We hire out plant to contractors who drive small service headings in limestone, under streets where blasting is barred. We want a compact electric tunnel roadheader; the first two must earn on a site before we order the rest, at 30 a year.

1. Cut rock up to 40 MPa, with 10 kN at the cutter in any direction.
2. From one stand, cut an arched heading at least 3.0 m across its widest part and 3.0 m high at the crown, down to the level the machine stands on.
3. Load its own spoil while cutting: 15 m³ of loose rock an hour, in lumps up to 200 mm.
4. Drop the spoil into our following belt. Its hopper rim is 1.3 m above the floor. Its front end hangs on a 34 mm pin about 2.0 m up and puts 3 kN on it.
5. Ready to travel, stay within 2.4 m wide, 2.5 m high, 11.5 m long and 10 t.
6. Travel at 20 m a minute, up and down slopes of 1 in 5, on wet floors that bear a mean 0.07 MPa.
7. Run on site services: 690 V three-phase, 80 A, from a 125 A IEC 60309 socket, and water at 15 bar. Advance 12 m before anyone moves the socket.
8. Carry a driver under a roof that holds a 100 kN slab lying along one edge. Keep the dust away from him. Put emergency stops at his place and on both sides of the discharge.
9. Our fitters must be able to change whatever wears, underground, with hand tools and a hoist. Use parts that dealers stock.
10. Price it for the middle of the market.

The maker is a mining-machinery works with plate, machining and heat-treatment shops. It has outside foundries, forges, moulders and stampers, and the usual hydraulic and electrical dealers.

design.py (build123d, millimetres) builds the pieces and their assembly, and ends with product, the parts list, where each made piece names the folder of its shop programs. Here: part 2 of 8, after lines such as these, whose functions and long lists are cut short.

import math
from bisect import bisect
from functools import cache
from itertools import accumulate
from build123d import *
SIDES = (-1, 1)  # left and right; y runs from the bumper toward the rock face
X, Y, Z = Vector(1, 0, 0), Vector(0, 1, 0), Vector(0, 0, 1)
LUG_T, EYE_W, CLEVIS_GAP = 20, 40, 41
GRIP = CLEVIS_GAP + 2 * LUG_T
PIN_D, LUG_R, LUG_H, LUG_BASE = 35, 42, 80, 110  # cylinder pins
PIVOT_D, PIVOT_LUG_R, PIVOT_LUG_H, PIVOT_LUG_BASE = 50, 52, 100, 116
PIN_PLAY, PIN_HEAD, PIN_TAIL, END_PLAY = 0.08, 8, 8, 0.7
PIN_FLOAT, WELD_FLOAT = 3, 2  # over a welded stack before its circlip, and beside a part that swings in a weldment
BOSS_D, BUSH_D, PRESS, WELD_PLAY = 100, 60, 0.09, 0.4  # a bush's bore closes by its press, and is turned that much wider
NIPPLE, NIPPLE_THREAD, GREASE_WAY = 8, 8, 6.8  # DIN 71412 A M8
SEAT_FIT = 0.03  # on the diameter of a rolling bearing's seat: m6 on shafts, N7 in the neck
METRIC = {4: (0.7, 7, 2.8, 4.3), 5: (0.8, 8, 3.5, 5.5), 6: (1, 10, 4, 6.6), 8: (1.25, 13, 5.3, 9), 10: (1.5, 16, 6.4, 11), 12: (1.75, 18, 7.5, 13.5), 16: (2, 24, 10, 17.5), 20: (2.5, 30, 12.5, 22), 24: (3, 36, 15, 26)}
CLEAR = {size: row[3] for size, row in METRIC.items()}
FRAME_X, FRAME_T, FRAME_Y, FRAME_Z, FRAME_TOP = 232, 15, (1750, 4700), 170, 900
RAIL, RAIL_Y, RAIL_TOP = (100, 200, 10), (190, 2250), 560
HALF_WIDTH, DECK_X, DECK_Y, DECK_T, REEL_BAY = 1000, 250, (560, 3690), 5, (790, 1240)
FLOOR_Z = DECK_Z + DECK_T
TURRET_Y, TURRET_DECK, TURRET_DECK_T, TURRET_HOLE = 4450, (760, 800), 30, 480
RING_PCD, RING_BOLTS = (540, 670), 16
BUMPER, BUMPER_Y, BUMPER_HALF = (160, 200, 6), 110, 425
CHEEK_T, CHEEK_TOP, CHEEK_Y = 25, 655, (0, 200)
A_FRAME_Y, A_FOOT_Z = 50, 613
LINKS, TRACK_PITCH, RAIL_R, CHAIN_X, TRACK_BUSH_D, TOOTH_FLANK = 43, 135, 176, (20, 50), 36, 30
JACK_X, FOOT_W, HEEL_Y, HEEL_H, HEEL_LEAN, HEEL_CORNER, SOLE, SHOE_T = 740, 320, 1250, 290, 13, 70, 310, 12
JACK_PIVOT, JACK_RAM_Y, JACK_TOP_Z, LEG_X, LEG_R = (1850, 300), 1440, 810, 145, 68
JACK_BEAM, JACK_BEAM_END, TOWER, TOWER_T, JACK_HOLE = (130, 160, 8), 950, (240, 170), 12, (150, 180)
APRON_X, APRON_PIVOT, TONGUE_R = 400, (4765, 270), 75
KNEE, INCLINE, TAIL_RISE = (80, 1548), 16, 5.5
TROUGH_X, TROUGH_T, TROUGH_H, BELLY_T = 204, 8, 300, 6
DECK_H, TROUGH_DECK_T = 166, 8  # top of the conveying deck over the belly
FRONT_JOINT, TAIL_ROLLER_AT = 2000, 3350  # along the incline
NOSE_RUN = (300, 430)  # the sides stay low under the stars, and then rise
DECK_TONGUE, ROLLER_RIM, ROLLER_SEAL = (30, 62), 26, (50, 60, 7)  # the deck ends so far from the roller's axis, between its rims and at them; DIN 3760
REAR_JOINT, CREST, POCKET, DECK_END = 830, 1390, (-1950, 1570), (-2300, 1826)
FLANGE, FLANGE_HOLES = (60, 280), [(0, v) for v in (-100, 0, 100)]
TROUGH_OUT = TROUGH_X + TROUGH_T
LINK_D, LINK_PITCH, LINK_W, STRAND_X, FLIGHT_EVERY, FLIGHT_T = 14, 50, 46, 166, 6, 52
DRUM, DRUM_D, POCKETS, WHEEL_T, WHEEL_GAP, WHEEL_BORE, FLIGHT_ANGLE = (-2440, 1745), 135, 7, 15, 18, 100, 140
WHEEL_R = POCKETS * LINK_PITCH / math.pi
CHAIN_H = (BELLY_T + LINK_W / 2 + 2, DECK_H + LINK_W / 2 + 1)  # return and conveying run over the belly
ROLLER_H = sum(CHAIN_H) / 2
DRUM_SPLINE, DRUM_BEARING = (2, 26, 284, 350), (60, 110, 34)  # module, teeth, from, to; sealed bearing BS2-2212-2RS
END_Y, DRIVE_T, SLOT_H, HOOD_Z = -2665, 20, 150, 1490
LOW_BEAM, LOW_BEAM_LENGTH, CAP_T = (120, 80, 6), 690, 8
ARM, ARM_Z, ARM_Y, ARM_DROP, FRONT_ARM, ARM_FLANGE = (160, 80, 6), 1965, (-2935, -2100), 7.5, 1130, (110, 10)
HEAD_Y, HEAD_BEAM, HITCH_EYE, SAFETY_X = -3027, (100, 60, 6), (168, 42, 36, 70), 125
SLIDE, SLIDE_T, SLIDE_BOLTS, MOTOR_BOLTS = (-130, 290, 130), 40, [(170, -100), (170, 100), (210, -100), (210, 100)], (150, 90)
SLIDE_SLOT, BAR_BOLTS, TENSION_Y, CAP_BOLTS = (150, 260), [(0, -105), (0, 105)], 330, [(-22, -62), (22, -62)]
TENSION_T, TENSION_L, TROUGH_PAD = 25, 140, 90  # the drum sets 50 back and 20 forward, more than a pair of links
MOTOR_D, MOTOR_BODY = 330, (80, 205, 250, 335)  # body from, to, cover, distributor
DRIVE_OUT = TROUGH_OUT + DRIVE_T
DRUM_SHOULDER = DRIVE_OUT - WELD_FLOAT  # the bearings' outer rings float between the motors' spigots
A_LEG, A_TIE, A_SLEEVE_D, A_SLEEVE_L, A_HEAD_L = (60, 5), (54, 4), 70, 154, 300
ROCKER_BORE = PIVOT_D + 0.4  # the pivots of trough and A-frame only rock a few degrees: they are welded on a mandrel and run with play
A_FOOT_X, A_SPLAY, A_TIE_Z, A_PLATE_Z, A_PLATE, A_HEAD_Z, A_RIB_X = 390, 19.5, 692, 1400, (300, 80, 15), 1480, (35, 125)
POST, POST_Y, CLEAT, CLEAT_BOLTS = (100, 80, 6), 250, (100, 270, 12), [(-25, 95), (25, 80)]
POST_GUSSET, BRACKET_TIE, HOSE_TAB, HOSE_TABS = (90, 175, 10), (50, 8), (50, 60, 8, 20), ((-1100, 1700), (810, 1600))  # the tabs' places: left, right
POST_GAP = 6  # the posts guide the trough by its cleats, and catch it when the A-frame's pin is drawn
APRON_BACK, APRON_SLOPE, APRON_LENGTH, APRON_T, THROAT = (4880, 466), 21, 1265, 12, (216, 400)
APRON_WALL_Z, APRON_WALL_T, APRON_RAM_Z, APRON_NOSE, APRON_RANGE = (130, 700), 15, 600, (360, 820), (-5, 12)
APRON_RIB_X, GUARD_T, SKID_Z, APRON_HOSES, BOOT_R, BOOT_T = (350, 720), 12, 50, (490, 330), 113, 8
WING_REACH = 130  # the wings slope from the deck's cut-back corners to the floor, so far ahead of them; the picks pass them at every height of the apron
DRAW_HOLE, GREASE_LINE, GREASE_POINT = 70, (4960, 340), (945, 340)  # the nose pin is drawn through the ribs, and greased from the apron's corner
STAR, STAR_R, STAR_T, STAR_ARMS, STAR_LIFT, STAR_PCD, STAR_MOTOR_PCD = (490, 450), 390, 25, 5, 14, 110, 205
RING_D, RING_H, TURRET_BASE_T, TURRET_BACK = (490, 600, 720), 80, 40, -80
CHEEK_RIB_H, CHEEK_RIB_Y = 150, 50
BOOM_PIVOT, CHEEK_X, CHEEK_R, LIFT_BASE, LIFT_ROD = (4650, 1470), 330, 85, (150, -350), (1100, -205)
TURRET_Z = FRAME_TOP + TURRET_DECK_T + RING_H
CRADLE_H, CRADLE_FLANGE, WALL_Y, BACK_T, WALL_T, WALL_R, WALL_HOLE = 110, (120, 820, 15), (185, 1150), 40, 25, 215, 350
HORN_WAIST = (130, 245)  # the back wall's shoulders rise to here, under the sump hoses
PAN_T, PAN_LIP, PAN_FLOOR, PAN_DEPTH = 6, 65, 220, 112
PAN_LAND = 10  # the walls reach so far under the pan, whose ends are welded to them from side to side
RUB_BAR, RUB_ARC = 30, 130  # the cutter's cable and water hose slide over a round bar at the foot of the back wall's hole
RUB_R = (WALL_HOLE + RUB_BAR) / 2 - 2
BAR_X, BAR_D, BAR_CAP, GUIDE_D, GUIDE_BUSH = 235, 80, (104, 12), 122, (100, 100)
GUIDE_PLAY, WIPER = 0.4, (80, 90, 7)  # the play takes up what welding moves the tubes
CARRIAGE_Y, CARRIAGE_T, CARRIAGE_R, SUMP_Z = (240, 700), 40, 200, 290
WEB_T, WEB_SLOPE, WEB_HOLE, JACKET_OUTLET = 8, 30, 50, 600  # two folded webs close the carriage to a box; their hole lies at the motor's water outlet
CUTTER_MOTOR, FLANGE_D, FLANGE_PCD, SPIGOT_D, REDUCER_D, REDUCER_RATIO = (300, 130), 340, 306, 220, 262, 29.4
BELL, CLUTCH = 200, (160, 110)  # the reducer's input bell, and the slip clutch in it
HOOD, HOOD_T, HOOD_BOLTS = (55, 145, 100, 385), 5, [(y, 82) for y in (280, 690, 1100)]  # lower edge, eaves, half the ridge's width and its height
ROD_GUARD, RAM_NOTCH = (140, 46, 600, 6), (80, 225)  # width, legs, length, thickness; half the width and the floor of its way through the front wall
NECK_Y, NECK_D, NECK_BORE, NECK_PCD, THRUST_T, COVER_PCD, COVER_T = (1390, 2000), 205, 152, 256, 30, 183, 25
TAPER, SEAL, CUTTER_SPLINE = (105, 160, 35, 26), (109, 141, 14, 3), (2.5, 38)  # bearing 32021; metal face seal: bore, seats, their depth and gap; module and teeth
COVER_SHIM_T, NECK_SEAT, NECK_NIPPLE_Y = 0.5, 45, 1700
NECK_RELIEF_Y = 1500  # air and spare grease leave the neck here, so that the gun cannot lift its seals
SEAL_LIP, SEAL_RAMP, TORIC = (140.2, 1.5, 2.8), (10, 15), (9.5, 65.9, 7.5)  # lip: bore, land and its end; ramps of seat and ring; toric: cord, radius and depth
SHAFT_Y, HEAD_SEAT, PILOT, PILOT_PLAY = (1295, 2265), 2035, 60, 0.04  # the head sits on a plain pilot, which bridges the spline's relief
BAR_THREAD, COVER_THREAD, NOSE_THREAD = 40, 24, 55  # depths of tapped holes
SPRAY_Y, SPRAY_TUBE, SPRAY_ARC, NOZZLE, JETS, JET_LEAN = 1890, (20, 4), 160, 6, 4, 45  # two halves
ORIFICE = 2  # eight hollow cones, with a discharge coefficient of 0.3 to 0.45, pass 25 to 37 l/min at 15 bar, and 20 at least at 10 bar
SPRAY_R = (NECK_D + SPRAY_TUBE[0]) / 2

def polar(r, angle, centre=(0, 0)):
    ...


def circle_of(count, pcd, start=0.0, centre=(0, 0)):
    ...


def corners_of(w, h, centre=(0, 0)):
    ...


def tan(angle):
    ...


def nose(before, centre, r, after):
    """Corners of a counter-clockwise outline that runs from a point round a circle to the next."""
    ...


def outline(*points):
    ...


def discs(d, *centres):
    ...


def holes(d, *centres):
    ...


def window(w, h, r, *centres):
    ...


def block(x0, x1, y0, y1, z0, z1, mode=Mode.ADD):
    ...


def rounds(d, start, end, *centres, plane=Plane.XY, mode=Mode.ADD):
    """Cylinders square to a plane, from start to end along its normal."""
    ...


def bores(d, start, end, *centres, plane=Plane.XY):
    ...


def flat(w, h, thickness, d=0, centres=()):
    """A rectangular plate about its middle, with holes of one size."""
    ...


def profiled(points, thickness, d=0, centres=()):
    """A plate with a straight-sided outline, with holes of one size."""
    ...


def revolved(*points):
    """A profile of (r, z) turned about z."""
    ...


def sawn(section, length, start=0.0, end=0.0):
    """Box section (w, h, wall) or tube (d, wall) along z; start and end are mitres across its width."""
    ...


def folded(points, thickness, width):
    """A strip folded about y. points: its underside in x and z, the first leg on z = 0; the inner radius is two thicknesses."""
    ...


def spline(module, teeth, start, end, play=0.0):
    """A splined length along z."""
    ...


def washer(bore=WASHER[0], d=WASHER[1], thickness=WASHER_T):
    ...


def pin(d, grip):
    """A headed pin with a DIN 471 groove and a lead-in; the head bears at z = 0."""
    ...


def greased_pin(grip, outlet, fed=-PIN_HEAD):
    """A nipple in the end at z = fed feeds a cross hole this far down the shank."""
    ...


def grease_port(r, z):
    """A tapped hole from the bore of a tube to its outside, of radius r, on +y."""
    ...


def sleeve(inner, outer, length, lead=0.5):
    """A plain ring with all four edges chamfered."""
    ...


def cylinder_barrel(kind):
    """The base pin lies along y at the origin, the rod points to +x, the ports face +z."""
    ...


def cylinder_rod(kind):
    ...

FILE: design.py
def make_idler():
    half = [(25, 61.5), (55, 61.5), (60, 14), (RAIL_R - 24, 14), (RAIL_R - 18, CHAIN_X[1]), (RAIL_R, CHAIN_X[1]), (RAIL_R, 18), (RAIL_R + 10, 15)]
    return revolved(*[(r, -z) for r, z in half], *half[::-1])


# ---------------------------------------------------------------- rear stabilisers

def make_jack_beam():
    return sawn(JACK_BEAM, JACK_BEAM_END - FRAME_X - FRAME_T)


def make_tower_side():
    return flat(TOWER[1], JACK_TOP_Z + LUG_H - FLOOR_Z, TOWER_T)


def make_tower_top():
    return flat(*TOWER[::-1], LUG_T)


def make_jack_shoe():
    """Sole and heel; x runs back from the toe."""
    with BuildPart() as shoe:
        add(folded([(0, 0), (SOLE, 0), (SOLE - HEEL_H * tan(HEEL_LEAN), HEEL_H)], SHOE_T, FOOT_W))
        chamfer(shoe.edges().filter_by(Plane.XZ).group_by(Axis.Z)[-1], HEEL_CORNER)
    return shoe.part


def make_jack_leg():
    heel = lambda z: (HEEL_Y + z * tan(HEEL_LEAN) + SHOE_T / math.cos(math.radians(HEEL_LEAN)), z)
    with BuildPart() as plate:
        with BuildSketch():
            outline(heel(55), (HEEL_Y + 60, SHOE_T), *nose((HEEL_Y + SOLE, SHOE_T), JACK_PIVOT, LEG_R, heel(HEEL_H - HEEL_CORNER - 5)))
            discs(2 * LEG_R, JACK_PIVOT)
            holes(BOSS_D + WELD_PLAY, JACK_PIVOT)
            holes(60, (JACK_RAM_Y, SHOE_T + LUG_H))  # the rod's pin goes in through here
        extrude(amount=LUG_T)
    return plate.part


# ---------------------------------------------------------------- conveyor

def slope(u, v=0.0):
    """The point u down the incline from the knee and v over the belly."""
    return polar(v, 90 - INCLINE, polar(u, -INCLINE, KNEE))


def rise(u, v=0.0):
    """The point u back from the knee and v over the belly."""
    return polar(v, 90 - TAIL_RISE, polar(u, 180 - TAIL_RISE, KNEE))


def knee(v):
    return polar(v / math.cos(math.radians(INCLINE - TAIL_RISE) / 2), 90 - (INCLINE + TAIL_RISE) / 2, KNEE)


def about(origin, points):
    return [(y - origin[0], z - origin[1]) for y, z in points]


def strip(points, thickness):
    """A floor of the trough, folded through these points of its underside, front to back."""
    start, ahead = Vector(*points[0]), (Vector(*points[1]) - Vector(*points[0])).normalized()
    return folded([((Vector(*p) - start).dot(ahead), (Vector(*p) - start).dot(ahead.cross(Z))) for p in points], thickness, 2 * TROUGH_X)


UNDER_DECK = DECK_H - TROUGH_DECK_T
FLOORS = {"Middle belly": [slope(FRONT_JOINT), KNEE, rise(REAR_JOINT)], "Middle deck": [slope(FRONT_JOINT, UNDER_DECK), knee(UNDER_DECK), rise(REAR_JOINT, UNDER_DECK)],
          "Tail belly": [rise(REAR_JOINT), rise(CREST), POCKET], "Tail deck": [rise(REAR_JOINT, UNDER_DECK), rise(CREST, UNDER_DECK), (DECK_END[0], DECK_END[1] - TROUGH_DECK_T)]}
POST_TOP = KNEE[1] - (POST_Y - KNEE[0]) * tan(INCLINE)


NOSE_AT = slope(FRONT_JOINT + TAIL_ROLLER_AT, ROLLER_H)  # the axis on which the trough is pinned to the apron


def make_front_side():
    centre, low = (TAIL_ROLLER_AT, ROLLER_H), 2 * ROLLER_H
    with BuildPart() as plate:
        with BuildSketch():
            outline((0, 0), (TAIL_ROLLER_AT, 0), (TAIL_ROLLER_AT, low), (TAIL_ROLLER_AT - NOSE_RUN[0], low), (TAIL_ROLLER_AT - NOSE_RUN[1], TROUGH_H), (0, TROUGH_H))
            discs(low, centre)
            holes(ROCKER_BORE, centre)
        extrude(amount=TROUGH_T)
    return plate.part


def make_front_belly():
    return flat(TAIL_ROLLER_AT, 2 * TROUGH_X, BELLY_T)


def make_front_deck():
    """Its tongue reaches between the rims of the tail roller."""
    tongue, rim = (TAIL_ROLLER_AT - short for short in DECK_TONGUE)
    half = [(0, TROUGH_X), (rim, TROUGH_X), (rim, STRAND_X - ROLLER_RIM - 4), (tongue, STRAND_X - ROLLER_RIM - 4)]
    return profiled([*[(u, -v) for u, v in half], *half[::-1]], TROUGH_DECK_T)


def make_slide_washer():
    return washer()


def make_trough_pad():
    return flat(TROUGH_PAD, TROUGH_PAD, FRAME_X - TROUGH_OUT - WELD_FLOAT)


def make_trough_flange():
    return flat(*FLANGE, LUG_T, CLEAR[16], FLANGE_HOLES)


def make_middle_side():
    edge = [KNEE, slope(FRONT_JOINT), slope(FRONT_JOINT, TROUGH_H), knee(TROUGH_H), rise(REAR_JOINT, TROUGH_H), rise(REAR_JOINT)]
    return profiled(about(KNEE, edge), TROUGH_T, 8, about(KNEE, [(POST_Y + y, POST_TOP + z) for y, z in CLEAT_BOLTS]))


def make_middle_belly():
    return strip(FLOORS["Middle belly"], BELLY_T)


def make_middle_deck():
    return strip(FLOORS["Middle deck"], TROUGH_DECK_T)


def make_tail_side():
    top = ARM_Z + 50
    edge = [rise(REAR_JOINT), rise(REAR_JOINT, TROUGH_H), (POCKET[0], top), (ARM_Y[1], top), (DECK_END[0] + 20, ARM_Z - 70), (DECK_END[0] + 20, POCKET[1] + 200), POCKET, rise(CREST)]
    return profiled(about(DRUM, edge), TROUGH_T)


def make_tail_belly():
    return strip(FLOORS["Tail belly"], BELLY_T)


def make_tail_deck():
    return strip(FLOORS["Tail deck"], TROUGH_DECK_T)


def arm_line(run, v=0.0):
    """The point this far down the sloping arm and v over its middle."""
    return polar(v, 90 - ARM_DROP, polar(run, -ARM_DROP, (ARM_Y[1], ARM_Z)))


def make_drive_plate():
    """About the drum's axis; the slot for the drum is open to the rear."""
    top, front, slot = ARM_Z - 60, POCKET[0] + 60, SLOT_H / 2
    edge = [(END_Y, HOOD_Z), (front, HOOD_Z), (front + 140, HOOD_Z + 160), arm_line(380, -60), arm_line(FRONT_ARM - 20, -60), arm_line(FRONT_ARM - 20, 30), arm_line(0, 30), (ARM_Y[1] - 150, top), (END_Y, top)]
    with BuildPart() as plate:
        with BuildSketch():
            outline(*about(DRUM, edge))
            window(600, 2 * slot, 30, (-185, 0))
            holes(16, *SLIDE_BOLTS)
            holes(12, *[(END_Y - DRUM[0] + 20 + u, v) for u, v in BAR_BOLTS])
        extrude(amount=DRIVE_T)
    return plate.part


def make_hood_wall():
    return flat(2 * TROUGH_OUT, POCKET[1] - HOOD_Z - 5, DRIVE_T)


def make_low_beam():
    return sawn(LOW_BEAM, LOW_BEAM_LENGTH)


def make_beam_cap():
    return flat(LOW_BEAM[1], LOW_BEAM[0], CAP_T)


def make_slot_bar():
    return flat(40, 270, 25, CLEAR[12], BAR_BOLTS)


def make_rear_arm():
    return sawn(ARM, ARM_Y[1] - ARM_Y[0], end=ARM_DROP / 2)


def make_front_arm():
    return sawn(ARM, FRONT_ARM, start=-ARM_DROP / 2)


def make_arm_flange():
    bend = ARM_Y[1] + ARM[0] / 2 * tan(ARM_DROP / 2) - HEAD_Y
    return folded([(0, 0), (bend, 0), polar(FRONT_ARM, -ARM_DROP, (bend, 0))], ARM_FLANGE[1], ARM_FLANGE[0])


def make_arm_cap():
    with BuildPart() as plate:
        with BuildSketch():
            Rectangle(ARM[1], ARM[0])
            holes(36, (0, -28))
            holes(8, *CAP_BOLTS)
        extrude(amount=CAP_T)
    return plate.part


def make_arm_nose():
    length = ARM_Y[0] - CAP_T - HEAD_Y
    return profiled([(0, 0), (0, -HEAD_BEAM[1]), (length, -HEAD_BEAM[1] - 18), (length, 0)], ARM[1])


def make_head_beam():
    return sawn(HEAD_BEAM, 2 * DRIVE_OUT)


def make_hitch_eye():
    """The following belt hangs on this; x runs back from the head beam."""
    base, r, bore, thickness = HITCH_EYE
    with BuildPart() as eye:
        with BuildSketch():
            outline(*nose((0, -base / 2), (r, 0), r, (0, base / 2)))
            discs(2 * r - 0.01, (r, 0))
            holes(bore, (r - 4, 0))
        extrude(amount=thickness)
    return eye.part


def make_safety_lug():
    with BuildPart() as plate:
        with BuildSketch():
            outline(*nose((0, -28), (42, 6), 22, (0, 28)))
            discs(44, (42, 6))
            holes(20, (40, 6))
        extrude(amount=LUG_T)
    return plate.part


def make_tension_block():
    with BuildPart() as nut:
        with BuildSketch():
            outline((-60, 0), (60, 0), (30, 45), (-30, 45))
            holes(20, (0, SLIDE_T / 2 + 2))
        extrude(amount=TENSION_T)
    return nut.part


def make_slide_plate():
    rear, front, half = SLIDE
    with BuildPart() as plate:
        with BuildSketch() as sketch:
            outline((rear, -half), (front, -half), (front, half), (rear, half))
            chamfer(sketch.vertices().group_by(Axis.X)[0], 40)
            holes(DRUM_BEARING[1], (0, 0))
            holes(CLEAR[16], *corners_of(*MOTOR_BOLTS))
            with Locations(*[(sum(SLIDE_SLOT) / 2, v) for _, v in SLIDE_BOLTS[:2]]):
                SlotCenterToCenter(SLIDE_SLOT[1] - SLIDE_SLOT[0], CLEAR[16], mode=Mode.SUBTRACT)
        extrude(amount=SLIDE_T)
    return plate.part


def drum_profile():
    """(r, z) from the middle to one end, with the spline as its blank."""
    module, teeth, start, end = DRUM_SPLINE
    wheel, seat, relief, tip = STRAND_X - WHEEL_GAP / 2 - WHEEL_T, (DRUM_BEARING[0] + SEAT_FIT) / 2, module * (teeth - 3) / 2, module * (teeth + 2) / 2
    return [(DRUM_D / 2, wheel), (WHEEL_BORE / 2, wheel), (WHEEL_BORE / 2, TROUGH_X - 2), (36, TROUGH_X - 2), (36, DRUM_SHOULDER), (seat, DRUM_SHOULDER), (seat, start - 19), (seat - 1, start - 18),
            (relief, start - 18), (relief, start), (tip, start), (tip, end)]


def make_drum():
    module, teeth, start, end = DRUM_SPLINE
    half = [p for p in drum_profile()[:-2]]
    with BuildPart() as drum:
        add(revolved((0, -start), *[(r, -z) for r, z in half[::-1]], *half, (0, start)))
        add(spline(module, teeth, start, end))
        add(spline(module, teeth, -end, -start))
    return drum.part


def make_chain_wheel():
    """One of two toothed discs on which the flat links lie; the upright links run between them. A pocket faces +x."""
    seat, step = WHEEL_R * math.cos(math.pi / POCKETS / 2) - LINK_D / 2 - 0.05, 360 / POCKETS
    corner = seat / math.cos(math.radians(step / 2 - 4))
    with BuildPart() as disc:
        with BuildSketch():
            outline(*[polar(r, (k + 0.5) * step + a) for k in range(POCKETS) for r, a in ((corner, -4), (WHEEL_R + 20, -2), (WHEEL_R + 20, 2), (corner, 4))])
            holes(WHEEL_BORE + WELD_PLAY, (0, 0))
        extrude(amount=WHEEL_T)
    return disc.part


def make_wheel_spacer():
    return sleeve(WHEEL_BORE + WELD_PLAY, DRUM_D, WHEEL_GAP)


def make_drum_bearing_outer():
    _, outer, width = DRUM_BEARING
    return revolved((48, 0), (outer / 2, 0), (outer / 2, width), (48, width), (50, width / 2))


def make_drum_bearing_inner():
    """Inner ring with its two rows of rollers as one."""
    inner, _, width = DRUM_BEARING
    return revolved((inner / 2, 0), (37, 0), (37, 2), (48.2, 2), (49.95, width / 2), (48.2, width - 2), (37, width - 2), (37, width), (inner / 2, width))


def make_drum_motor():
    """Five-cylinder radial piston motor; z runs outward from its flange."""
    start, end, cover, tip = MOTOR_BODY
    r, spigot = MOTOR_D / 2, DRUM_BEARING[2] - SLIDE_T
    with BuildPart() as case:
        add(revolved((48, spigot), (54, spigot), (54.97, spigot + 1), (54.97, 0), (108, 0), (108, 22), (84, 22), (84, start - 22), (98, start - 20), (98, start), (r - 22, start), (r - 6, start + 10), (r, start + 28),
                     (r, end - 2), (r - 3, end), (r + 3, end + 2), (r + 3, end + 16), (r - 12, end + 30), (95, cover), (72, cover), (72, tip - 12), (60, tip), (0, tip),
                     (0, end), (90, end), (90, start + 25), (40, start + 25), (40, 4), (48, 4)))
        for k in range(5):
            with BuildSketch(Plane(polar(r - 45, 72 * k + 22), x_dir=polar(1, 72 * k + 112), z_dir=polar(1, 72 * k + 22))):
                outline((-38, start + 42), (38, start + 42), (14, end - 38), (-14, end - 38))
            extrude(amount=60, mode=Mode.SUBTRACT)  # the hollows between the cylinders
            with BuildSketch(Plane.XY.offset(start + 42)):
                with Locations(polar(r - 22, 72 * k + 22)):
                    RegularPolygon(METRIC[16][1] / 2, 6, major_radius=False)
            extrude(amount=14)  # the nut of a tie bolt
            with Locations(Rot(0, 0, 72 * k + 58)):
                block(70, r + 5, -34, 34, end + 10, cover + 2)
                block(r - 20, r + 1, -42, 42, start + 36, end - 14)  # the pad over a cylinder
        rounds(20, cover, cover + 12, *[p for k in range(5) for p in (polar(r - 18, 72 * k + 51), polar(r - 18, 72 * k + 65))])
        block(0, 95, -45, 45, cover + 8, tip - 16)
        with Locations(Pos(0, 0, end - 45) * Rot(0, 0, 72 * 3 + 58) * Rot(0, 90, 0)):
            add(revolved((0, r - 10), (38, r - 10), (38, r + 16), (30, r + 24), (0, r + 24)))  # the cap of its relief valve
        bores(16, 0, 22, *corners_of(*MOTOR_BOLTS))
    return case.part


def make_drum_motor_shaft():
    module, teeth, start, end = DRUM_SPLINE
    shift = DRIVE_OUT + SLIDE_T
    with BuildPart() as shaft:
        rounds(79.9, start - shift, MOTOR_BODY[0] + 30)
        rounds(110, MOTOR_BODY[0] + 25.1, MOTOR_BODY[1] - 0.1, (25, 0))  # the eccentric that the pistons push
        add(spline(module, teeth, start - shift, end - shift + 2, 0.05), mode=Mode.SUBTRACT)
    return shaft.part


def make_tail_roller():
    r, groove, half = (CHAIN_H[1] - CHAIN_H[0] - LINK_D) / 2 - 0.1, (CHAIN_H[1] - CHAIN_H[0] - LINK_W) / 2 - 5, TROUGH_X - 1
    seat = half - ROLLER_SEAL[2] - 1 - EYE_W
    rim = [(groove, STRAND_X - ROLLER_RIM), (r, STRAND_X - ROLLER_RIM), (r, STRAND_X - WHEEL_GAP / 2), (groove, STRAND_X - WHEEL_GAP / 2), (groove, STRAND_X + WHEEL_GAP / 2), (r, STRAND_X + WHEEL_GAP / 2), (r, half - 1), (r - 1, half),
           (BUSH_D / 2 + 0.5, half), (BUSH_D / 2, half - 0.5), (BUSH_D / 2, seat), (BUSH_D / 2 - 2, seat)]
    return revolved(*rim, *[(radius, -z) for radius, z in rim[::-1]])


def make_roller_seal():
    """Its lip faces outward, so that fresh grease purges it."""
    inner, outer, width = ROLLER_SEAL[0] / 2, ROLLER_SEAL[1] / 2, ROLLER_SEAL[2]
    return revolved((inner + 1, 0), (outer, 0), (outer, width), (outer - 1, width), (outer - 1, 2), (inner + 2, 2), (inner + 2, width - 1), (inner - 0.2, width - 2))


AXLE_OUTLET, NOSE_PIN_X = 85, THROAT[0] + APRON_T  # grease enters the roller between its bushes
AXLE_TIP = 2 * TROUGH_OUT + PIN_FLOAT + PIN_TAIL


def make_nose_pin():
    return greased_pin(2 * NOSE_PIN_X, AXLE_OUTLET)


def make_axle_pin():
    return greased_pin(2 * TROUGH_OUT, AXLE_TIP - AXLE_OUTLET, AXLE_TIP)


def chain_joints():
    """Where the links meet, from the flight on the drum round the whole loop."""
    roller, roller_r = NOSE_AT, (CHAIN_H[1] - CHAIN_H[0]) / 2
    back = FLIGHT_ANGLE - 90 / POCKETS
    path = [*[polar(WHEEL_R, back + (255 - back) * k / 60, DRUM) for k in range(61)], (DRUM[0] + 180, POCKET[1] + 28), (POCKET[0] - 40, POCKET[1] + CHAIN_H[0]), rise(CREST, CHAIN_H[0] + 6), knee(CHAIN_H[0] + 4),
            *[polar(roller_r + 2, 270 - INCLINE + 3 * k, roller) for k in range(61)], knee(CHAIN_H[1] + 4), rise(CREST, CHAIN_H[1] + 4), *[polar(WHEEL_R, back - (30 - k) * 12 / POCKETS, DRUM) for k in range(31)]]
    path = [Vector(*p) for p in path]
    runs = [0, *accumulate((b - a).length for a, b in zip(path, path[1:]))]
    count = FLIGHT_EVERY * round(runs[-1] / LINK_PITCH / FLIGHT_EVERY)
    spare, joints = runs[-1] - count * LINK_PITCH, []
    for k in range(count):
        run = k * LINK_PITCH + spare * min(max((k - 10) / (count - 20), 0), 1)  # the links on the drum keep their true pitch
        i = bisect(runs, run) - 1
        joints.append(path[i] + (path[i + 1] - path[i]) * ((run - runs[i]) / (runs[i + 1] - runs[i])) - Vector(*DRUM))
    return joints


def make_scraper_chain():
    """Two strands and their flights, about the drum's axis; away from the drum the links' wire is square."""
    straight, joints = LINK_PITCH + 2 * LINK_D - LINK_W - 3, chain_joints()
    with BuildPart() as round_link:
        with BuildSketch():
            SlotCenterToCenter(straight, LINK_W)
            SlotCenterToCenter(straight, LINK_W - 2 * LINK_D, mode=Mode.SUBTRACT)
        extrude(amount=LINK_D / 2, both=True)
        fillet(round_link.edges().filter_by(Plane.XY), LINK_D / 2 - 2.5)
    with BuildPart() as square_link:
        with BuildSketch():
            SlotCenterToCenter(straight, LINK_W)
            SlotCenterToCenter(straight, LINK_W - 2 * LINK_D, mode=Mode.SUBTRACT)
        extrude(amount=LINK_D / 2 - 1, both=True)
    with BuildPart() as flight:
        block(-FLIGHT_T / 2, FLIGHT_T / 2, 1 - LINK_W / 2, LINK_W / 2 - 1, 27 - STRAND_X, STRAND_X - 27)
        chamfer(flight.edges().filter_by(Axis.Z), 5)
        for s in SIDES:
            block(-FLIGHT_T / 2, FLIGHT_T / 2, -9, 9, s * 60, s * 120, Mode.SUBTRACT)  # pockets for the shackles' bolts
            block(-16, 16, -6, 6, s * 80, s * 121)
            block(-11, 11, -5, 5, s * 120, s * (STRAND_X - 14))
    solids = []
    for k, (a, b) in enumerate(zip(joints, joints[1:] + joints[:1])):
        where = Location((a + b) / 2, math.degrees(math.atan2((b - a).Y, (b - a).X)))
        link = round_link if k < 16 or k > len(joints) - 8 else square_link
        solids += [where * Pos(0, 0, s * STRAND_X) * Rot(90 * (1 - k % 2), 0, 0) * link.part.solid() for s in SIDES] + [where * flight.part.solid()] * (k % FLIGHT_EVERY == 0)
    return solids[0].fuse(*solids[1:])


# ---------------------------------------------------------------- A-frame and posts

def leg_x(z):
    return A_FOOT_X - (z - A_FOOT_Z) * tan(A_SPLAY)


A_COPE = 24  # the legs are sawn this far over the sleeves' axis and then notched
A_LEG_LENGTH = (A_PLATE_Z - A_FOOT_Z - A_COPE) / math.cos(math.radians(A_SPLAY))
A_TIE_HALF = leg_x(A_TIE_Z) - 20


def make_frame_leg():
    with BuildPart() as leg:
        add(sawn(A_LEG, A_LEG_LENGTH, -A_SPLAY, -A_SPLAY))
        with Locations(Pos(0, 0, -A_COPE / math.cos(math.radians(A_SPLAY))) * Rot(0, 90 + A_SPLAY, 0)):
            Cylinder(A_SLEEVE_D / 2, 4 * A_SLEEVE_D, mode=Mode.SUBTRACT)
    return leg.part


def make_frame_tie():
    with BuildPart() as tie:
        add(sawn(A_TIE, 2 * A_TIE_HALF, A_SPLAY, -A_SPLAY))
        with Locations(*[Pos(0, 0, A_TIE_HALF + s * leg_x(A_TIE_Z)) * Rot(0, 90 + s * A_SPLAY, 0) for s in SIDES]):
            Cylinder(A_LEG[0] / 2, 4 * A_LEG[0], mode=Mode.SUBTRACT)
    return tie.part


def make_frame_sleeve():
    with BuildPart() as tube:
        add(sleeve(ROCKER_BORE, A_SLEEVE_D, A_SLEEVE_L))
        grease_port(A_SLEEVE_D / 2, A_SLEEVE_L / 2)
    return tube.part


def make_frame_head():
    return sleeve(ROCKER_BORE, A_SLEEVE_D, A_HEAD_L)


def make_frame_plate():
    return flat(*A_PLATE)


def make_frame_rib():
    with BuildPart() as rib:
        with BuildSketch():
            outline((-35, A_PLATE_Z + A_PLATE[2] - A_HEAD_Z), (35, A_PLATE_Z + A_PLATE[2] - A_HEAD_Z), (35, -14), (-35, -14))
            holes(A_SLEEVE_D, (0, 0))
        extrude(amount=LUG_T)
    return rib.part


def make_foot_gusset():
    return profiled([(0, 0), (-150 * tan(A_SPLAY), 150), (-150 * tan(A_SPLAY) - 8, 147), (-150 * tan(A_SPLAY) - 8, 0)], 10)


def make_head_gusset():
    return profiled([(0, 0), (-60, 0), (-60, -12), (130 * tan(A_SPLAY) - 8, -130), (130 * tan(A_SPLAY), -130)], 10)


def make_frame_bracket():
    centre = (A_FRAME_Y, A_HEAD_Z)
    with BuildPart() as plate:
        with BuildSketch():
            outline(*about(centre, nose(rise(110), centre, 44, rise(4))))
            Circle(44)
            holes(PIVOT_D, (0, 0))
        extrude(amount=TROUGH_OUT - A_HEAD_L / 2 - WELD_FLOAT)
    return plate.part


def make_frame_pin():
    return pin(PIVOT_D, 2 * (BUMPER_HALF + CHEEK_T))


def make_post():
    return sawn(POST, POST_TOP - POST_GAP - RAIL_TOP, end=-INCLINE)

def make_post_gusset():
    reach, high, thickness = POST_GUSSET
    return profiled([(0, 0), (0, high), (-15, high), (-reach, 15), (-reach, 0)], thickness)


def make_bracket_tie():
    return flat(A_HEAD_L + 2 * WELD_FLOAT, *BRACKET_TIE)


def make_hose_tab():
    return flat(*HOSE_TAB, [(5, 0)])


def make_post_cleat():
    return flat(*CLEAT, CLEAR[8], CLEAT_BOLTS)


# ---------------------------------------------------------------- loading apron

def apron_line(v, under=0.0):
    """The point v down the apron's deck and this far under its top, in side view."""
    return polar(under, -90 - APRON_SLOPE, polar(v, -APRON_SLOPE, APRON_BACK))


def make_apron_deck():
    """x runs across, y down to the lip; the throat takes the conveyor's nose."""
    half, start = HALF_WIDTH - GUARD_T, APRON_T * tan(APRON_SLOPE)
    with BuildPart() as plate:
        with BuildSketch():
            outline((-half, start), (half, start), (half, APRON_NOSE[1]), (APRON_NOSE[0], APRON_LENGTH), (-APRON_NOSE[0], APRON_LENGTH), (-half, APRON_NOSE[1]))
            window(2 * THROAT[0], 2 * THROAT[1], 10, (0, 0))
            for s in SIDES:
                holes(160, (s * STAR[0], STAR[1]))
                holes(CLEAR[12], *circle_of(6, STAR_MOTOR_PCD, 0, (s * STAR[0], STAR[1])))
        extrude(amount=APRON_T)
    return plate.part


# The right wing's underside: from the end of the lip, along the deck's edge, and down to the floor
WING_ROOT, WING_TOP = (Vector(x, *apron_line(v, APRON_T)) for x, v in ((APRON_NOSE[0], APRON_LENGTH), (HALF_WIDTH - GUARD_T, APRON_NOSE[1])))
WING_TOE = Vector(WING_TOP.X, WING_TOP.Y + WING_REACH, WING_ROOT.Z)
WING = Plane(WING_ROOT, x_dir=WING_TOP - WING_ROOT, z_dir=(WING_TOP - WING_ROOT).cross(WING_TOE - WING_ROOT))


def make_apron_wing():
    """Its upper face ends on the guard; the other hand is the same plate turned over."""
    share = 1 - APRON_T * WING.z_dir.X / (WING_TOP - WING_ROOT).X
    corners = [WING.to_local_coords(corner) * share for corner in (WING_ROOT, WING_TOP, WING_TOE)]
    return profiled([(p.X, p.Y) for p in corners], APRON_T)


APRON_WALL_AT = ((HALF_WIDTH + THROAT[0]) / 2, sum(APRON_WALL_Z) / 2)


def make_apron_wall():
    way, nipple = about(APRON_WALL_AT, [APRON_HOSES, GREASE_POINT])
    with BuildPart() as wall:
        add(flat(HALF_WIDTH - THROAT[0], APRON_WALL_Z[1] - APRON_WALL_Z[0], APRON_WALL_T, 70, [way]))
        bores(NIPPLE, 0, APRON_WALL_T, nipple)
    return wall.part


def make_apron_cheek():
    """About the apron's hinge; it takes both the hinge's pin and the cylinder's."""
    wall = APRON_BACK[0] - APRON_WALL_T - APRON_PIVOT[0]
    eye = (wall - LUG_H, APRON_RAM_Z - APRON_PIVOT[1])
    with BuildPart() as plate:
        with BuildSketch():
            outline(*nose((wall, eye[1] + LUG_BASE / 2), eye, LUG_R, (-PIVOT_LUG_R, 0))[:-1], *nose((eye[0] - LUG_R, eye[1]), (0, 0), PIVOT_LUG_R, (wall, -PIVOT_LUG_H))[1:])
            Circle(PIVOT_LUG_R)
            discs(2 * LUG_R, eye)
            holes(PIVOT_D, (0, 0))
            holes(PIN_D, eye)
        extrude(amount=LUG_T)
    return plate.part


def apron_side(top, thickness, *drilled):
    """An upright plate on the apron's skids; top: its corners from the skid's front end up and back; drilled: (diameter, centre)."""
    with BuildPart() as plate:
        with BuildSketch():
            outline(*about(APRON_BACK, [(APRON_BACK[0], APRON_WALL_Z[0]), (APRON_BACK[0] + 300, SKID_Z), *top]))
            for d, centre in drilled:
                holes(d, *about(APRON_BACK, [centre]))
        extrude(amount=thickness)
    return plate.part


RIB_TOE = apron_line(980, APRON_T)
RIB_TOP = [(RIB_TOE[0], SKID_Z), RIB_TOE, apron_line(APRON_T * tan(APRON_SLOPE), APRON_T)]


def make_throat_rib():
    """A wall of the throat; it carries the conveyor's nose."""
    return apron_side(RIB_TOP, APRON_T, (PIVOT_D, NOSE_AT))


def make_boot():
    """Closes the conveyor's nose between the throat ribs: what one flight drops, the next takes round. It is rolled about y, from x = 0."""
    with BuildPart() as boot:
        with BuildSketch(Plane.XZ):
            with Locations((0, BOOT_R + BOOT_T)):
                Circle(BOOT_R + BOOT_T)
                Circle(BOOT_R, mode=Mode.SUBTRACT)
            split(bisect_by=Plane.YZ)
        extrude(amount=THROAT[0], both=True)
    return boot.part


def make_apron_rib():
    return apron_side(RIB_TOP, APRON_T, (DRAW_HOLE, NOSE_AT), (30, GREASE_LINE))


def make_apron_guard():
    y, z = apron_line(APRON_NOSE[1])
    toe = [(y, SKID_Z), (WING_TOE.Y - 70, WING_TOE.Z), (WING_TOE.Y + 15, WING_TOE.Z), (WING_TOE.Y + 15, WING_TOE.Z + 25)]
    return apron_side([*toe, (y, z + 30), (APRON_BACK[0] + 120, APRON_WALL_Z[1]), (APRON_BACK[0], APRON_WALL_Z[1])], GUARD_T, (DRAW_HOLE, NOSE_AT))


def make_apron_barrel():
    return cylinder_barrel("Apron")


def make_apron_rod():
    return cylinder_rod("Apron")


def make_star():
    """Its arms sweep back; the other hand is the same plate turned over."""
    step = 360 / STAR_ARMS
    with BuildPart() as star:
        with BuildSketch():
            with BuildLine():
                for k in range(STAR_ARMS):
                    a = step * k
                    ThreePointArc(polar(150, a - 22), polar(270, a - 5), polar(STAR_R, a + 14))
                    Line(polar(STAR_R, a + 14), polar(STAR_R - 12, a + 20))
                    ThreePointArc(polar(STAR_R - 12, a + 20), polar(260, a + 15), polar(150, a + 22))
                    ThreePointArc(polar(150, a + 22), polar(138, a + step / 2), polar(150, a + step - 22))
            make_face()
            holes(60, (0, 0))
            holes(CLEAR[12], *circle_of(6, STAR_PCD))
        extrude(amount=STAR_T)
    return star.part


def make_star_cone():
    return revolved((80, 0), (128, 0), (128, 4), (88, 55), (80, 55))


def make_star_motor():
    """Hangs under the deck; z = 0 is its flange."""
    with BuildPart() as case:
        add(revolved((50, 0), (120, 0), (120, -22), (108, -22), (108, -115), (80, -135), (0, -135), (0, -100), (70, -100), (70, -40), (50, -40)))
        block(-40, 40, -135, -100, -110, -50)
        bores(12, -22, 0, *circle_of(6, STAR_MOTOR_PCD))
    return case.part


def make_star_shaft():
    top = APRON_T + STAR_LIFT
    with BuildPart() as shaft:
        add(revolved((0, -99.9), (69.9, -99.9), (69.9, -40.1), (49.95, -40.1), (49.95, 2), (75, 2), (75, top), (29.8, top), (29.8, top + 10), (0, top + 10)))
        bores(12, 2, top, *circle_of(6, STAR_PCD))
    return shaft.part


# ---------------------------------------------------------------- turret

def make_slew_ring_outer():
    _, race, outer = (d / 2 for d in RING_D)
    with BuildPart() as ring:
        add(revolved((race, 0), (outer, 0), (outer, RING_H - 20), (race, RING_H - 20), (race, 47), (race + 12, 35), (race, 23)))
        bores(CLEAR[16], 0, RING_H, *circle_of(RING_BOLTS, RING_PCD[1], 180 / RING_BOLTS))
    return ring.part


def make_slew_ring_inner():
    """With its row of balls as one ridge."""
    inner, race = RING_D[0] / 2, RING_D[1] / 2 - 0.1
    with BuildPart() as ring:
        add(revolved((inner, 10), (race, 10), (race, 23), (race + 12, 35), (race, 47), (race, RING_H), (inner, RING_H)))
        bores(16, RING_H - 32, RING_H, *circle_of(RING_BOLTS, RING_PCD[0], 180 / RING_BOLTS))
    return ring.part


def make_turret_base():
    half, front = CHEEK_X + GRIP / 2 + 15, BOOM_PIVOT[0] - TURRET_Y + LIFT_BASE[0] + 15
    with BuildPart() as plate:
        with BuildSketch():
            outline(*nose((-half, TURRET_BACK - 15), (0, 0), 310, (half, TURRET_BACK - 15)), (half, front), (-half, front))
            Circle(310)
            holes(360, (0, 0))
            holes(CLEAR[16], *circle_of(RING_BOLTS, RING_PCD[0], 180 / RING_BOLTS))
        extrude(amount=TURRET_BASE_T)
    return plate.part


def make_turret_cheek():
    """About the boom's pivot; its toe takes the lift cylinder."""
    rear, low = TURRET_Y + TURRET_BACK - BOOM_PIVOT[0], TURRET_Z + TURRET_BASE_T - BOOM_PIVOT[1]
    with BuildPart() as plate:
        with BuildSketch():
            outline((rear, low), *nose((LIFT_BASE[0] + 12, low), LIFT_BASE, LUG_R, (90, LIFT_BASE[1] + 90)), *nose((90, LIFT_BASE[1] + 90), (0, 0), CHEEK_R, (rear, low + 190))[1:])
            Circle(CHEEK_R)
            discs(2 * LUG_R, LIFT_BASE)
            holes(PIVOT_D, (0, 0))
            holes(PIN_D, LIFT_BASE)
        extrude(amount=LUG_T)
    return plate.part


def make_turret_web():
    """Ties the inner cheeks together, in front of the ring's bolts."""
    return flat(2 * CHEEK_X - GRIP, 110, LUG_T)


def make_cheek_rib():
    """Boxes a pair of cheeks in where the slew cylinder pushes."""
    return flat(CLEVIS_GAP, CHEEK_RIB_H, LUG_T)


def make_lift_barrel():
    return cylinder_barrel("Lift")


def make_lift_rod():
    return cylinder_rod("Lift")


def make_slew_barrel():
    return cylinder_barrel("Slew")


def make_slew_rod():
    return cylinder_rod("Slew")


def make_sump_barrel():
    return cylinder_barrel("Sump")


def make_sump_rod():
    return cylinder_rod("Sump")


# ---------------------------------------------------------------- boom

def make_cradle_side():
    front = WALL_Y[1] + WALL_T + 15
    with BuildPart() as plate:
        with BuildSketch():
            outline((front, -CRADLE_H), (front, CRADLE_H), *nose((WALL_Y[0], CRADLE_H), (0, 0), TONGUE_R, (WALL_Y[0], -CRADLE_H)))
            Circle(TONGUE_R)
            holes(BOSS_D + WELD_PLAY, (0, 0))
            window(220, 70, 30, (520, 10), (840, 10))
            holes(10, *HOOD_BOLTS)
        extrude(amount=LUG_T)
    return plate.part


def make_cradle_flange():
    return flat(*CRADLE_FLANGE)


def make_cradle_pan():
    """Ties the sides together under the carriage, against side loads; grit falls out, and a spanner goes in, through its windows."""
    width = 2 * CHEEK_X - LUG_T
    half = [(0, 0), (PAN_LIP, 0), ((width - PAN_FLOOR) / 2, -PAN_DEPTH)]
    with BuildPart() as pan:
        add(folded(half + [(width - x, z) for x, z in half[::-1]], PAN_T, WALL_Y[1] - WALL_Y[0] - BACK_T))
        with BuildSketch(Plane.XY.offset(-PAN_DEPTH)):
            with Locations(*[(width / 2, s * 170) for s in SIDES]):
                RectangleRounded(150, 200, 40)
        extrude(amount=PAN_T, mode=Mode.SUBTRACT)
    return pan.part


HORN_TOP, HOOD_X, HOOD_Y = SUMP_Z + LUG_BASE / 2 + 12, CHEEK_X + LUG_T / 2, (sum(WALL_Y) + WALL_T) / 2


def cradle_wall(thickness, top):
    """Seen from behind: a ring that lets motor and reducer pass, with the seats of the guide bars and a chin for the pan; top: the right half of what stands on it."""
    half, high = CHEEK_X - LUG_T / 2, CRADLE_H - 25
    chin = [(PAN_FLOOR / 2, -CRADLE_H - PAN_DEPTH - PAN_LAND), (CHEEK_X - CRADLE_FLANGE[0] / 2, -CRADLE_H), (half, -CRADLE_H), (half, 0)]
    with BuildPart() as plate:
        with BuildSketch():
            Circle(WALL_R)
            for way in SIDES:
                outline(*nose((way * half, way * high), (0, 0), WALL_R, (-way * half, way * high)))
            Rectangle(2 * half, 2 * high)
            for edge in (top, chin):
                outline(*edge, *[(-x, z) for x, z in edge[::-1]])
            holes(WALL_HOLE, (0, 0))
            holes(BAR_D, (-BAR_X, 0), (BAR_X, 0))
        extrude(amount=thickness)
    return plate.part


def make_cradle_back():
    """The sump cylinder pushes on its horn, whose shoulders lead the thrust round the hole to the sides."""
    return cradle_wall(BACK_T, [(CHEEK_X - LUG_T / 2, 0), (CHEEK_X - LUG_T / 2, CRADLE_H - PAN_LAND), HORN_WAIST, (60, HORN_TOP)])


def make_rub_bar():
    with BuildPart() as bar:
        with BuildSketch(Plane.XZ):
            discs(RUB_BAR, (RUB_R, 0))
        revolve(axis=Axis.Z, revolution_arc=RUB_ARC)
    return bar.part


def make_cradle_front():
    """It closes the hood, but for the sump cylinder's notch."""
    (_, eaves, ridge, top), side = HOOD, CHEEK_X - LUG_T / 2
    return cradle_wall(WALL_T, [(side, 0), (side, eaves + 15), (ridge, top - 10), (RAM_NOTCH[0], top - 10), RAM_NOTCH])


def make_boom_hood():
    """Sheds the falling rock off guide bars, motor and sump cylinder; it lies on its ridge here."""
    edge, eaves, ridge, top = HOOD
    half = [(ridge, 0), (HOOD_X + HOOD_T, top - eaves), (HOOD_X + HOOD_T, top - edge)]
    with BuildPart() as hood:
        add(folded([(-x, z) for x, z in half[::-1]] + half, HOOD_T, WALL_Y[1] + WALL_T - WALL_Y[0]))
        bores(CLEAR[10], -2 * HOOD_X, 2 * HOOD_X, *[(y - HOOD_Y, top - z) for y, z in HOOD_BOLTS], plane=Plane.YZ)
    return hood.part


def make_rod_guard():
    """Travels with the carriage over the sump cylinder's rod, into the hood; the rod's pin goes in through its hole. It lies on its back here."""
    w, leg, length, thickness = ROD_GUARD
    with BuildPart() as guard:
        add(folded([(-w / 2, leg), (-w / 2, 0), (w / 2, 0), (w / 2, leg)], thickness, length))
        bores(52, 0, thickness, (0, length / 2 - LUG_H))
    return guard.part


def make_guide_bar():
    length, r = WALL_Y[1] + WALL_T - WALL_Y[0], (BAR_D - PIN_PLAY) / 2
    with BuildPart() as bar:
        add(revolved((0, 0), (r - 1.5, 0), (r, 3), (r, length - 3), (r - 1.5, length), (0, length)))
        for start, way in ((0, 1), (length, -1)):
            bores(20, start, start + way * BAR_THREAD)
    return bar.part


def make_bar_cap():
    return sleeve(CLEAR[20], *BAR_CAP)


def carriage_plate(thickness, bore, bolts=()):
    with BuildPart() as plate:
        with BuildSketch():
            Circle(CARRIAGE_R)
            discs(GUIDE_D + 28, (-BAR_X, 0), (BAR_X, 0))
            lean = math.degrees(math.acos((CARRIAGE_R - GUIDE_D / 2 - 14) / BAR_X))
            for turn in (0, 180):
                outline(polar(CARRIAGE_R, turn - lean), polar(GUIDE_D / 2 + 14, turn - lean, polar(BAR_X, turn)), polar(GUIDE_D / 2 + 14, turn + lean, polar(BAR_X, turn)), polar(CARRIAGE_R, turn + lean))
            holes(bore, (0, 0))
            holes(GUIDE_BUSH[0] + 12 + WELD_PLAY, (-BAR_X, 0), (BAR_X, 0))
            if bolts:
                holes(CLEAR[16], *bolts)
        extrude(amount=thickness)
    return plate.part


def make_carriage_back():
    return carriage_plate(LUG_T, FLANGE_D + 2)


def make_carriage_front():
    return carriage_plate(CARRIAGE_T, SPIGOT_D, circle_of(8, FLANGE_PCD, 22.5))


GUIDE_L = CARRIAGE_Y[1] + CARRIAGE_T - CARRIAGE_Y[0]
WEB_EDGE = polar(GUIDE_D / 2, 90 - WEB_SLOPE, (BAR_X, 0))  # where a web lies on a guide tube
WEB_Y, WEB_Z = CARRIAGE_Y[0] + GUIDE_L / 2, BAR_X * math.sin(math.radians(WEB_SLOPE)) + GUIDE_D / 2


def make_carriage_web():
    """Spans from tube to tube between the carriage's plates; the water hose leaves by the upper one's hole, and the lower one's drains. It lies on its back here."""
    x, z = polar(WEB_T, 90 - WEB_SLOPE, WEB_EDGE)
    depth = WEB_Z + WEB_T - z
    half = [(x - depth / tan(WEB_SLOPE), 0), (x, depth)]
    with BuildPart() as web:
        add(folded([(-u, v) for u, v in half[::-1]] + half, WEB_T, GUIDE_L - 2 * CARRIAGE_T))
        bores(WEB_HOLE, 0, WEB_T, (0, JACKET_OUTLET - WEB_Y))
    return web.part


def make_guide_tube(stock=0.0):
    """stock: what is left in the bushes' seats, to be ground after welding."""
    bush, deep = GUIDE_BUSH
    end = [(BAR_D / 2 + 5, deep), (bush / 2 - stock, deep), (bush / 2 - stock, 1 + 2 * stock), (bush / 2 + 0.5, 0), (bush / 2 + 5, 0), (bush / 2 + 6, 1), (bush / 2 + 6, CARRIAGE_T), (GUIDE_D / 2, CARRIAGE_T)]
    with BuildPart() as tube:
        add(revolved(*end, *[(r, GUIDE_L - z) for r, z in end[::-1]]))
        grease_port(GUIDE_D / 2, GUIDE_L / 2)
    return tube.part


def make_guide_bush():
    """The wiper's seat is at z = 0."""
    inner, outer, length, seat = (BAR_D + GUIDE_PLAY) / 2, (GUIDE_BUSH[0] + PRESS) / 2, GUIDE_BUSH[1], WIPER[1] / 2
    return revolved((seat + 0.5, 0), (outer - 1, 0), (outer, 1), (outer, length - 1), (outer - 1, length), (inner + 1, length), (inner, length - 1), (inner, WIPER[2]), (seat, WIPER[2]), (seat, 0.5))


def make_bar_wiper():
    lip, case, width = WIPER[0] / 2, WIPER[1] / 2 + 0.1, WIPER[2]
    return revolved((lip - 0.3, 0), (lip + 1, 0), (lip + 2, 3), (case - 1, 3), (case - 1, 0), (case, 0), (case, width), (lip + 1, width))


def make_cutter_motor():
    """Water-jacketed case with its stator; z is the boom's axis, from the pivot."""
    r, rear, face = CUTTER_MOTOR[0] / 2, CUTTER_MOTOR[1], CARRIAGE_Y[1]
    with BuildPart() as case:
        add(revolved((0, rear), (r - 30, rear), (r, rear + 30), (r, rear + 70), (r - 5, rear + 70), (r - 5, face - 70), (r, face - 70), (r, face - 28), (FLANGE_D / 2, face - 28), (FLANGE_D / 2, face),
                     (SPIGOT_D / 2 - 0.03, face), (SPIGOT_D / 2 - 0.03, face + 10), (27.55, face + 10), (27.55, face - 40), (125, face - 40), (125, face - 120), (85, face - 120), (85, rear + 140), (125, rear + 140),
                     (125, rear + 60), (27.55, rear + 60), (27.55, rear + 25), (0, rear + 25)))
        block(-60, 60, -50, 50, rear - 45, rear + 1)  # terminal box
        bores(16, face - 28, face, *circle_of(8, FLANGE_PCD, 22.5))
    return case.part


def make_cutter_rotor():
    rear, face = CUTTER_MOTOR[1], CARRIAGE_Y[1]
    with BuildPart() as rotor:
        rounds(55, rear + 25.1, face + 12)
        rounds(168, rear + 140, face - 120)
        add(spline(2, 22, face + 12, face + 90))
    return rotor.part


GEARS_Y = CARRIAGE_Y[1] + CARRIAGE_T + BELL


def make_slip_clutch():
    """Disc pack and springs between two splined hubs, as one piece."""
    rear, front = GEARS_Y - BELL - 8, GEARS_Y - 10
    with BuildPart() as clutch:
        rounds(80, rear, front)
        rounds(CLUTCH[0], (rear + front - CLUTCH[1]) / 2, (rear + front + CLUTCH[1]) / 2)
        add(spline(2, 22, rear, CARRIAGE_Y[1] + 90.2, 0.05), mode=Mode.SUBTRACT)
        add(spline(2, 22, GEARS_Y - 80.2, front, 0.05), mode=Mode.SUBTRACT)
    return clutch.part


def make_reducer():
    """Input bell and case with its ring gears, left plain."""
    rear, front, r, bell = CARRIAGE_Y[1] + CARRIAGE_T, NECK_Y[0], REDUCER_D / 2, CLUTCH[0] / 2 + 20
    with BuildPart() as case:
        add(revolved((bell, rear - 10), (SPIGOT_D / 2 - 0.03, rear - 10), (SPIGOT_D / 2 - 0.03, rear), (FLANGE_D / 2, rear), (FLANGE_D / 2, rear + 22), (r - 8, rear + 22), (r - 8, GEARS_Y + 50), (r, GEARS_Y + 55), (r, front - 30),
                     (148, front - 28), (148, front), (TAPER[1] / 2 - 0.03, front), (TAPER[1] / 2 - 0.03, front + 10), (72, front + 10), (72, front - 10), (65.05, front - 10), (65.05, front - 100), (105, front - 100),
                     (105, GEARS_Y + 70), (40.05, GEARS_Y + 70), (40.05, GEARS_Y), (bell, GEARS_Y)))
        bores(CLEAR[16], rear, rear + 22, *circle_of(8, FLANGE_PCD, 22.5))
        bores(16, front - 28, front, *circle_of(8, NECK_PCD, 22.5))
    return case.part


def make_reducer_sun():
    with BuildPart() as sun:
        rounds(80, GEARS_Y - 8, GEARS_Y + 75)
        rounds(40, GEARS_Y + 75, NECK_Y[0] - 125)
        add(spline(2, 22, GEARS_Y - 80, GEARS_Y - 8))
    return sun.part


def make_reducer_carrier():
    """Output with both rows of planets, left plain."""
    rear, front = GEARS_Y, NECK_Y[0]
    with BuildPart() as carrier:
        rounds(130, front - 101, front - 15)
        rounds(200, front - 124.9, front - 100.1)
        rounds(36, rear + 100, front - 120, *circle_of(3, 125))
        for start, end in ((rear + 90, rear + 150), (front - 230, front - 130)):
            rounds(84, start, end, *circle_of(3, 125))
        add(spline(*CUTTER_SPLINE, SHAFT_Y[0] - 2, front - 15, 0.05), mode=Mode.SUBTRACT)
    return carrier.part


def make_neck(stock=0.0):
    """stock: what is left in the bearing seats, to be ground after welding."""
    (rear, front), r, seat, deep = NECK_Y, NECK_D / 2, (TAPER[1] - SEAT_FIT) / 2 - stock, NECK_SEAT
    lead = 1 + stock
    with BuildPart() as neck:
        add(revolved((seat + lead, rear), (r - 1, rear), (r, rear + 1), (r, front - 1), (r - 1, front), (seat + lead, front), (seat, front - lead), (seat, front - deep), (NECK_BORE / 2, front - deep),
                     (NECK_BORE / 2, rear + deep), (seat, rear + deep), (seat, rear + lead)))
        bores(10, front - COVER_THREAD, front, *circle_of(6, COVER_PCD))
        for y in (NECK_NIPPLE_Y, NECK_RELIEF_Y):
            grease_port(r, y)
    return neck.part


def make_thrust_plate():
    """The neck's flange; the sump cylinder pushes on its horn."""
    top, half = HORN_TOP + ROD_GUARD[3], ROD_GUARD[0] / 2
    with BuildPart() as plate:
        with BuildSketch():
            outline(*nose((-half, top), (0, 0), 152, (half, top)))
            Circle(152)
            holes(NECK_D + WELD_PLAY, (0, 0))
            holes(CLEAR[16], *circle_of(8, NECK_PCD, 22.5))
        extrude(amount=THRUST_T)
    return plate.part


JET_PLACES = [Rot(0, 0, SPRAY_ARC * (k + 0.5) / JETS) * Pos(SPRAY_R, 0, 0) * Rot(0, JET_LEAN, 0) for k in range(JETS)]


def make_spray_ring():
    """One half of the ring. Water comes in at both ends; the nozzles lean outward, over the head's skirt onto the picks."""
    with BuildPart() as ring:
        with BuildSketch(Plane.XZ):
            discs(SPRAY_TUBE[0], (SPRAY_R, 0))
            holes(SPRAY_TUBE[0] - 2 * SPRAY_TUBE[1], (SPRAY_R, 0))
        revolve(axis=Axis.Z, revolution_arc=SPRAY_ARC)
        with Locations(*JET_PLACES):
            bores(NOZZLE, 0, SPRAY_TUBE[0])
    return ring.part


def make_spray_nozzle():
    with BuildPart() as nozzle:
        with BuildSketch():
            RegularPolygon(5, 6, major_radius=False)
        extrude(amount=7)
        rounds(NOZZLE, -5, 0)
        bores(3.5, -5, 5)
        bores(ORIFICE, 5, 7)
    return nozzle.part


def make_taper_outer():
    """Its back is at z = 0."""
    return revolved((68, 0), (TAPER[1] / 2 - 2, 0), (TAPER[1] / 2, 2), (TAPER[1] / 2, TAPER[3]), (75.5, TAPER[3]))


def make_taper_inner():
    """Inner ring with its rollers as one cone."""
    bore, _, width, _ = TAPER
    return revolved((bore / 2, 0), (59, 0), (59, 5), (69.4, 5), (75.15, 25), (64, 29), (64, width), (bore / 2 + 2, width), (bore / 2, width - 2))


def seal_seat(mouth, way):
    """(r, z) of a face seal's housing, from its mouth to its floor: lead-in, retaining lip, and the ramp that wedges the toric."""
    (_, seat, deep, _), (lip, land, end) = SEAL, SEAL_LIP
    profile = [(lip / 2 + 0.7, 0), (lip / 2, 0.7), (lip / 2, land), (seat / 2, end), (seat / 2 - (deep - end) * tan(SEAL_RAMP[0]), deep)]
    return [(r, mouth + way * depth) for r, depth in profile]
